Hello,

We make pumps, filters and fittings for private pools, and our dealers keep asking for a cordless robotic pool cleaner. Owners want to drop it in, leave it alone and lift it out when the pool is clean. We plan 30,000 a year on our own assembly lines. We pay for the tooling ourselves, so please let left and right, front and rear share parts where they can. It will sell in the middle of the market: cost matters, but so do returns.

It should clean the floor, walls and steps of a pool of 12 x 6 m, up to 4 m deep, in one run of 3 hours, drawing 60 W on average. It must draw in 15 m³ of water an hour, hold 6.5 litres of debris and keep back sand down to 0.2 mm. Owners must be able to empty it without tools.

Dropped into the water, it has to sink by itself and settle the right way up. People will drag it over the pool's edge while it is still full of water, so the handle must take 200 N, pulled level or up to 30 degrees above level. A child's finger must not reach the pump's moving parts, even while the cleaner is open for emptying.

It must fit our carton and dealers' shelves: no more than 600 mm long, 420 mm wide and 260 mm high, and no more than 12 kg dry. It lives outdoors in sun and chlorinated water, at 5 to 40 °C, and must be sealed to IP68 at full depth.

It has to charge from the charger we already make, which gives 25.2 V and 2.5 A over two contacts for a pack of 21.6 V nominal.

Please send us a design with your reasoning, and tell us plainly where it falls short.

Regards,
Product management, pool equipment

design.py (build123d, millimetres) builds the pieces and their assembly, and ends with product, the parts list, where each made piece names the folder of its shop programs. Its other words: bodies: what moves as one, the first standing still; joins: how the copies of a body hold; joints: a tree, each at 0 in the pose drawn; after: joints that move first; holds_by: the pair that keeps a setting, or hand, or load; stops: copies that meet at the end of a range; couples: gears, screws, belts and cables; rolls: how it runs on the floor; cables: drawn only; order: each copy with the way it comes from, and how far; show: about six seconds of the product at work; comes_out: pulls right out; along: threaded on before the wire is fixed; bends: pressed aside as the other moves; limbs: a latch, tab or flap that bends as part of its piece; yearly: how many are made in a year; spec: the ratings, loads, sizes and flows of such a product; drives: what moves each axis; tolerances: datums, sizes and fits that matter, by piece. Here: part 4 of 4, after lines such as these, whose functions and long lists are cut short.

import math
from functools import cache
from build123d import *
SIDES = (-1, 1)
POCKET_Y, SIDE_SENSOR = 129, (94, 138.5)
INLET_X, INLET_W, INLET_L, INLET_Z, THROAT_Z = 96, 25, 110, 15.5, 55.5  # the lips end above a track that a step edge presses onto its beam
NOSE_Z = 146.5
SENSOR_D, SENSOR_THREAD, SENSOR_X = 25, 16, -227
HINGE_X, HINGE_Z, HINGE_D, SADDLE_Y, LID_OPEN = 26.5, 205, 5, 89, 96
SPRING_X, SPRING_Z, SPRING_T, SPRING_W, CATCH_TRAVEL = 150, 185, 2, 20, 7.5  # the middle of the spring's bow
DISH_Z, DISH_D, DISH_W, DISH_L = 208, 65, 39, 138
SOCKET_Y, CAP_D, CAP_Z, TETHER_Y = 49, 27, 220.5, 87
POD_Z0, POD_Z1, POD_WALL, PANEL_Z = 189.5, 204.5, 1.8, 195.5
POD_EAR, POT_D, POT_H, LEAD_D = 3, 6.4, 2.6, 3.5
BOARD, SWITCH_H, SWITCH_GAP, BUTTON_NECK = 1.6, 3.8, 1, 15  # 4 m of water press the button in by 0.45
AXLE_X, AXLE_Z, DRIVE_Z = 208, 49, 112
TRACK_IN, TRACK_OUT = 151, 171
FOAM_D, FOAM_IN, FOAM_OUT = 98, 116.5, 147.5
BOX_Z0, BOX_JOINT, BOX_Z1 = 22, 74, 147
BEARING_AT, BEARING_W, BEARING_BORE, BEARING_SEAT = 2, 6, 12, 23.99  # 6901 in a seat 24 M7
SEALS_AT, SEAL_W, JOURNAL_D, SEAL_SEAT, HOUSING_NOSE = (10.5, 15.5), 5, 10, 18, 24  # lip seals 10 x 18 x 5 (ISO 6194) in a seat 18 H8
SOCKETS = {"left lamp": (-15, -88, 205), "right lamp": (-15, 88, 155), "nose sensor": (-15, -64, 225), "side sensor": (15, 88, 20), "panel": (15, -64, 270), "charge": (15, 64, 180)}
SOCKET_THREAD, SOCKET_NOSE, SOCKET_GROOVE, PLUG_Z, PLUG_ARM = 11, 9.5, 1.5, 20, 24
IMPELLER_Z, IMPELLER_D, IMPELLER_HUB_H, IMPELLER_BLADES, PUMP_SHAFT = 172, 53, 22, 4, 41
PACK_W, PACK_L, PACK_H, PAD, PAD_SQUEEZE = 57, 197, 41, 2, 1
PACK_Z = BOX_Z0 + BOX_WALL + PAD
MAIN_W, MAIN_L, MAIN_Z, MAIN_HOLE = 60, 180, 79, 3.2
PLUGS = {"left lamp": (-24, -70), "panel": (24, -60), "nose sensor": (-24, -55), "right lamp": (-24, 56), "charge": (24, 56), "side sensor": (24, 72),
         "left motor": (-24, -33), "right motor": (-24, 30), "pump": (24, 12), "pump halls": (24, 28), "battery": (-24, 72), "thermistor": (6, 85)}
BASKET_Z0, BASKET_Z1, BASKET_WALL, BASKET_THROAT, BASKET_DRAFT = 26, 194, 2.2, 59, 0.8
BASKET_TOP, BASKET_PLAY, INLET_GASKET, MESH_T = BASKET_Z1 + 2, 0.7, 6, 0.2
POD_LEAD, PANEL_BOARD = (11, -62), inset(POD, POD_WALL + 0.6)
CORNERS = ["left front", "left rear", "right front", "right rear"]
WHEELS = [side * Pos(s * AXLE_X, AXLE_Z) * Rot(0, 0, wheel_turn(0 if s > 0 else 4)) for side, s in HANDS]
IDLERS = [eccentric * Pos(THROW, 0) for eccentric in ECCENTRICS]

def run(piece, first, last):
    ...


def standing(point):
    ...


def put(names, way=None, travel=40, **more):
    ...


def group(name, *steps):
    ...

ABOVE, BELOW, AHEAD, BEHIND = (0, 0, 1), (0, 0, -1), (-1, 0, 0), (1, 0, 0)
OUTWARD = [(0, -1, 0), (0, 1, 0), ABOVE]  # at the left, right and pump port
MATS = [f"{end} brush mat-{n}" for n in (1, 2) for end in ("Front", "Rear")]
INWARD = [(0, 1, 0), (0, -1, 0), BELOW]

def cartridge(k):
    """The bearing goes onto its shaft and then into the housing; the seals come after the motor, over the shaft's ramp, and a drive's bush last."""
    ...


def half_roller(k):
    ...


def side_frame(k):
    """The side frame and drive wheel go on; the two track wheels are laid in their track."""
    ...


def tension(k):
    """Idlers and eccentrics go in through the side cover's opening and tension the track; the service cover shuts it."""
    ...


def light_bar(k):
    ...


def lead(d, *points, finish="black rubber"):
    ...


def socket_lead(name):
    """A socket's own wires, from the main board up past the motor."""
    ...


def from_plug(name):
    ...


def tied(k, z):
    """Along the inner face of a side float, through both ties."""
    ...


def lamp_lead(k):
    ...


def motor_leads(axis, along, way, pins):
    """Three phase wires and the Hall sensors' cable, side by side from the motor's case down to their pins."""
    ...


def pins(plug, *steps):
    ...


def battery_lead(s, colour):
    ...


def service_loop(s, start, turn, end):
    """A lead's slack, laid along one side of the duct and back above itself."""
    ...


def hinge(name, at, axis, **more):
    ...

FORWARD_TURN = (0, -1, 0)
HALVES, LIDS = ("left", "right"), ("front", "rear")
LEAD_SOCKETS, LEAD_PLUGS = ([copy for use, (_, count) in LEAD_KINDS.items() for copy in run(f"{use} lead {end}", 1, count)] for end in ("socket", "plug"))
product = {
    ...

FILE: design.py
    "joints": [
        *[hinge(f"{half} drive", (0, s * TRACK_IN, DRIVE_Z), FORWARD_TURN) for half, s in zip(HALVES, SIDES)],
        hinge("impeller", (0, 0, IMPELLER_Z), ABOVE),
        *[hinge(f"{corner} wheel", (wheel * Pos(0, 0, FOAM_OUT)).position, FORWARD_TURN) for corner, wheel in zip(CORNERS, WHEELS)],
        *[hinge(f"{corner} idler", (idler * Pos(0, 0, TRACK_IN)).position, FORWARD_TURN) for corner, idler in zip(CORNERS, IDLERS)],
        *[hinge(f"{end} lid", (s * HINGE_X, 0, HINGE_Z), (0, -s, 0), range=[0, LID_OPEN], after={f"{end} catch": CATCH_TRAVEL}, holds_by="hand") for end, s in zip(LIDS, SIDES)],
        *[{"name": f"{end} basket", "type": "slide", "on": "frame", "moves": f"{end} basket", "at": standing((s * INLET_X, 0, BASKET_Z0)), "axis": ABOVE, "range": [-BASKET_PLAY, 200], "comes_out": True, "holds_by": "hand",
           "after": {f"{end} catch": CATCH_TRAVEL, f"{end} lid": LID_OPEN}} for end, s in zip(LIDS, SIDES)],
    ],
    "limbs": [{"name": f"{end} catch", "of": f"Lid catch-{n}", "box": [[SPRING_X - 2.5, -30, 175], [170, 30, 220]], "at": standing((s * (SPRING_X - 2.5), 0, SPRING_Z - 3.5)), "axis": [0, -s, 0], "range": [0, CATCH_TRAVEL]}
              for n, end, s in zip((1, 2), LIDS, SIDES)],
    "stops": [stop for n, end in enumerate(LIDS, 1) for stop in ({"joint": f"{end} lid", "at": 0, "between": [f"Lid-{n}", "Shell-1"]}, {"joint": f"{end} lid", "at": LID_OPEN, "between": [f"Lid-{n}", "Centre strip-1"]},
                                                                 {"joint": f"{end} basket", "at": -BASKET_PLAY, "between": [f"Filter basket-{n}", "Chassis-1"]})],
    "bends": [[f"Inlet gasket-{n}", f"Filter basket-{n}"] for n in (1, 2)],
    "couples": [
        *[{"follows": f"{corner} wheel", "drive": f"{HALVES[k // 2]} drive", "between": [f"Track wheel-{k + 1}", f"Drive wheel-{k // 2 + 1}"], "belt": f"Track-{k // 2 + 1}"} for k, corner in enumerate(CORNERS)],
        *[{"follows": f"{corner} idler", "drive": f"{HALVES[k // 2]} drive", "between": [f"Idler-{k + 1}", f"Drive wheel-{k // 2 + 1}"], "belt": f"Track-{k // 2 + 1}", "crossed": True} for k, corner in enumerate(CORNERS)],
    ],
    "drives": [
        *[{"joint": f"{half} drive", "by": [f"Drive gearmotor-{n}", f"Gearmotor output-{n}"], "rated": 2, "peak": 4, "speed": 360} for n, half in enumerate(HALVES, 1)],
        {"joint": "impeller", "by": ["Pump motor-1", "Pump motor shaft-1"], "rated": 0.13, "peak": 0.25, "speed": 18000},
    ],
    "rolls": {"along": AHEAD, "wheels": [[f"{corner} wheel", MATS[n - 1], f"Foam ring-{n}"] for n, corner in enumerate(CORNERS, 1)], "driven_by": "left front wheel"},
    # Supply rails
    #   Pack, 18 to 25.2 V, 8.5 A peak, 10 A fuse: battery -> main board; feeds the three bridges, the lamps and the regulator.
    #   Charge, 25.2 V 2.5 A from the charger: socket -> charge lead -> two MOSFETs back to back -> pack. The controller locks the drives, and switches the charge on
    #   only between 0 and 45 C of the pack's thermistor and off when the pack is full; a bleed resistor keeps the open contacts dead.
    #   3.3 V, 1 A: step-down on the main board -> controller with radio, inertial sensor, converter for currents, voltages and thermistor, panel; through a switch -> Hall and ultrasonic sensors.
    # All three motors are driven with sine waves, timed by their Hall sensors. The controller reads each one's current, and tells from the pump's that it is out of the water or its filters are full.
    # It halves the tracks' speed on walls, which it knows by the inertial sensor, and holds the pump at 3000 rpm down to 18 V.
    # Each track motor (1.4 A peak, which a shunt and comparator hold it to): a DRV8313 (2.5 A) and three Hall inputs, by an 8-way plug.
    # Pump motor (5.6 A peak, likewise): a DRV8323 gate driver with six MOSFETs of 60 V and 10 milliohms, by a 10 A plug, and three Hall inputs by a 5-way plug.
    # Through the sealed M8 sockets: the sensors (a common trigger and an input each), the lamps (a MOSFET), the charge lead (two contacts a pole),
    # and the panel, whose button pulls the bridges' enable line low, and so stops the drives. No brakes, no fan.
    # The leads of panel and charge socket are long enough to be plugged in while the top lies beside the chassis.
    # Leads inside the box are drawn without the slack by which its halves are plugged together
    "cables": [
        *[wire for half, s in zip(HALVES, SIDES) for wire in motor_leads((0, s * 33, DRIVE_Z), (0, 1, 0), (-0.87, 0, -0.5), pins(f"{half} motor", 8.75, 6.25, 3.75, -3.75))],
        *motor_leads((0, 0, 112), BELOW, (0.87, 0.5, 0), pins("pump", -3.96, 0, 3.96) + pins("pump halls", 0)),
        battery_lead(1, "red"), battery_lead(-1, "black"),
        lead(2, ((6, 97, PACK_Z + PACK_H), ABOVE), ((6, 97, MAIN_Z + 8), ABOVE), ((6, 91, MAIN_Z + 14), (0, -1, 0)), ((*PLUGS["thermistor"], MAIN_Z + 8), BELOW), ((*PLUGS["thermistor"], MAIN_Z + BOARD), BELOW)),
        *[socket_lead(name) for name in SOCKETS],
        lamp_lead(0), lamp_lead(1),
        lead(LEAD_D, from_plug("panel"), ((28, -100, 166), BEHIND), ((42, -86, 163), (0.1, 1, -0.15)), *service_loop(1, -60, 50, -34), ((27, -56, 175), (-0.9, -0.4, -0.1)),
             ((*POD_LEAD, POD_Z0 - POD_WALL), ABOVE), ((*POD_LEAD, PANEL_Z), ABOVE)),
        lead(LEAD_D, from_plug("charge"), ((-30, 63, 164), (-1, -0.2, -0.2)), *service_loop(-1, 46, -48, 34), ((-28, 49, 182), BEHIND), ((-13, 49, 183), BEHIND), ((0, SOCKET_Y, DISH_Z - 12), ABOVE)),
        lead(LEAD_D, from_plug("nose sensor"), ((-45, -96, 163.5), (-0.7, -0.7, -0.1)), *tied(0, BOX_Z1 + PLUG_Z - 4), ((-148, -98, 154), (-0.85, 0.05, -0.55)), ((-174, -95, 141), (-0.8, 0.55, -0.2)),
             ((-193, -60, 139), (0, 1, 0)), ((-193, -18, 146), (0, 1, 0.1)), ((SENSOR_X + 14, 0, NOSE_Z), AHEAD)),
        lead(LEAD_D, from_plug("side sensor"), ((56, 100, 160), (0.75, 0.05, -0.65)), ((SIDE_SENSOR[0] - 14, 101, 141), (0.9, 0, -0.4)), ((SIDE_SENSOR[0], POCKET_Y - 14, SIDE_SENSOR[1]), (0, 1, 0))),
    ],
    "order": [
        *[cartridge(k) for k in range(3)],
        group("tray", put("Battery tray-1"), put("Battery pad-1", ABOVE, 60), put(run("Side cushion", 1, 4) + run("End cushion", 1, 2), ABOVE, 60), put("Battery-1", ABOVE, 60), put("Battery pad-2", ABOVE), put("Battery deck-1", ABOVE), put(run("Deck screw", 1, 4), ABOVE),
              put("Main board-1", ABOVE), put(run("Board screw", 1, 6), ABOVE), put("Box gasket-1", ABOVE)),
        group("sealed box", put("Motor box-1"), put(run("Socket O-ring", 1, 7), ABOVE), put([*LEAD_SOCKETS, "Relief valve-1"], ABOVE), put(run("Lead socket nut", 1, 7), BELOW, 80), put("Desiccant bag-1", BELOW, 80),
              *[step for k in range(3) for step in (put(f"Port O-ring-{k + 1}", OUTWARD[k]), put(f"@cartridge {k + 1}", OUTWARD[k], 100), put(run("Port screw", 4 * k + 1, 4 * k + 4), OUTWARD[k]))],
              put("@tray", BELOW), put(run("Box screw", 1, 10), BELOW, 70), put("Impeller-1", ABOVE), put("Shaft screw-3", ABOVE), put("Pump duct-1", ABOVE), put(run("Duct screw", 1, 4), ABOVE, 50)),
        group("nose", put("Fascia-1"), put("Ultrasonic sensor-1", AHEAD), put("Sensor nut-1", BEHIND, 80), *light_bar(0), *light_bar(1)),
        group("panel", put("Panel housing-1"), put("Button-1", ABOVE), put("Light ring-1", ABOVE), put("Lamp pipe-1", ABOVE), put("Panel board-1", BELOW), put(run("Panel board screw", 1, 2), BELOW), put("Panel back-1", BELOW),
              put("Panel potting-1", in_place="poured")),
        group("strip", put("Centre strip-1"), put("Outlet grille-1", ABOVE), put(run("Grille screw", 1, 2), ABOVE), put("Charge socket-1", ABOVE), put("Socket nut-1", BELOW), put("Charge cap-1", ABOVE),
              put("@panel", BELOW), put(run("Panel screw", 1, 2), BELOW)),
        *[group(f"{end} lid", put(f"Lid-{n}"), put(f"Lid catch-{n}", BELOW), put(run("Catch screw", 2 * n - 1, 2 * n), BELOW)) for n, end in enumerate(LIDS, 1)],
        *[group(f"{end} basket", put(f"Filter mesh-{n}"), put(f"Filter basket-{n}", BELOW, 180), put(f"Inlet flap-{n}", ABOVE, 150), put(f"Basket lid-{n}", ABOVE)) for n, end in enumerate(LIDS, 1)],
        group("top", put("Shell-1"), put("Handle-1", ABOVE, 60), put(run("Handle screw", 1, 4), BELOW, 70), put("@front lid", ABOVE, 50), put("@rear lid", ABOVE, 50), put("@strip", ABOVE, 50), put(run("Strip screw", 1, 4), BELOW, 70)),
        *[half_roller(k) for k in range(4)],
        put("Chassis-1"), put(run("Drain flap", 1, 4), BELOW), put(run("Inlet gasket", 1, 2), ABOVE, 160), put(run("Guide strip", 1, 2), BELOW), put("Ultrasonic sensor-2", OUTWARD[1]), put("Sensor nut-2", INWARD[1]),
        put("@nose", AHEAD, 80), put(run("Fascia screw", 1, 2), BEHIND), put(["Nose float-1", "Tail float-1"], ABOVE, 70), put("@sealed box", ABOVE, 180), put(run("Mounting screw", 1, 4), ABOVE, 140),
        put(run("Side float", 1, 2), ABOVE, 70), put(LEAD_PLUGS, ABOVE, 50), put(run("Cable tie", 1, 4), in_place="tied"),
        put("@front basket", ABOVE, 180), put("@rear basket", ABOVE, 180), put("@top", ABOVE, 90), put(run("Shell screw", 1, 4), BELOW, 180),
        *side_frame(0), group("left side", put("Side cover-1"), put(run("Roller rod", 1, 2), OUTWARD[1]), put(run("Rod screw", 1, 2), OUTWARD[0]), put(run("Thrust washer", 3, 4), OUTWARD[1], 380), put("@track 1", OUTWARD[1], 380)),
        put("@left side", OUTWARD[0], 380), put(run("Cover screw", 1, 2), OUTWARD[0]),
        put("@left front roller", OUTWARD[1], 360), put("@left rear roller", OUTWARD[1], 360), put(run("Thrust washer", 1, 2), OUTWARD[1], 200), put("@right front roller", OUTWARD[1], 200), put("@right rear roller", OUTWARD[1], 200),
        *side_frame(1), put("@track 2", OUTWARD[1], 60), put(run("Thrust washer", 5, 6), OUTWARD[1]), put("Side cover-2", OUTWARD[1], 60), put(run("Cover screw", 3, 4), OUTWARD[1]), put(run("Rod screw", 3, 4), OUTWARD[1]),
        *tension(0), *tension(1),
    ],
    "show": [
        {"light": True, "seconds": 0.4},
        {"move": {"left drive": 540, "right drive": 540, "impeller": 2160}, "seconds": 2, "steady": True},
        {"move": {"left drive": 180, "right drive": 180, "impeller": 3600}, "seconds": 1.2, "steady": True},
        {"move": {"front catch": CATCH_TRAVEL, "rear catch": CATCH_TRAVEL}, "seconds": 0.3},
        {"move": {"front lid": LID_OPEN, "rear lid": LID_OPEN}, "seconds": 1},
        {"move": {"front basket": 130, "rear basket": 130}, "seconds": 1.2},
    ],
    "tolerances": {"Drive shaft": {"features": [{"at": [0, BEARING_BORE / 2, BEARING_AT + BEARING_W / 2], "size": [0, 0.008], "ra": 0.4},  # k5 for the bearing, whose lower limit is +0.001
                                                {"at": [0, JOURNAL_D / 2, SEALS_AT[1]], "size": [-0.022, 0], "ra": 0.4}]}},  # h8 for the seals and the bush
    "spec": {"size": [520, 380, 229], "grams": 10300, "volts": 21.6, "watts": 60, "ip": 68, "run_hours": 3, "depth_m": 4, "use": "outdoor, wet", "celsius": [5, 40],
             "loads": [{"on": "Handle-1", "newtons": 200, "way": [-1, 0, 0]}, {"on": "Handle-1", "newtons": 200, "way": [-0.87, 0, 0.5]}]},
}
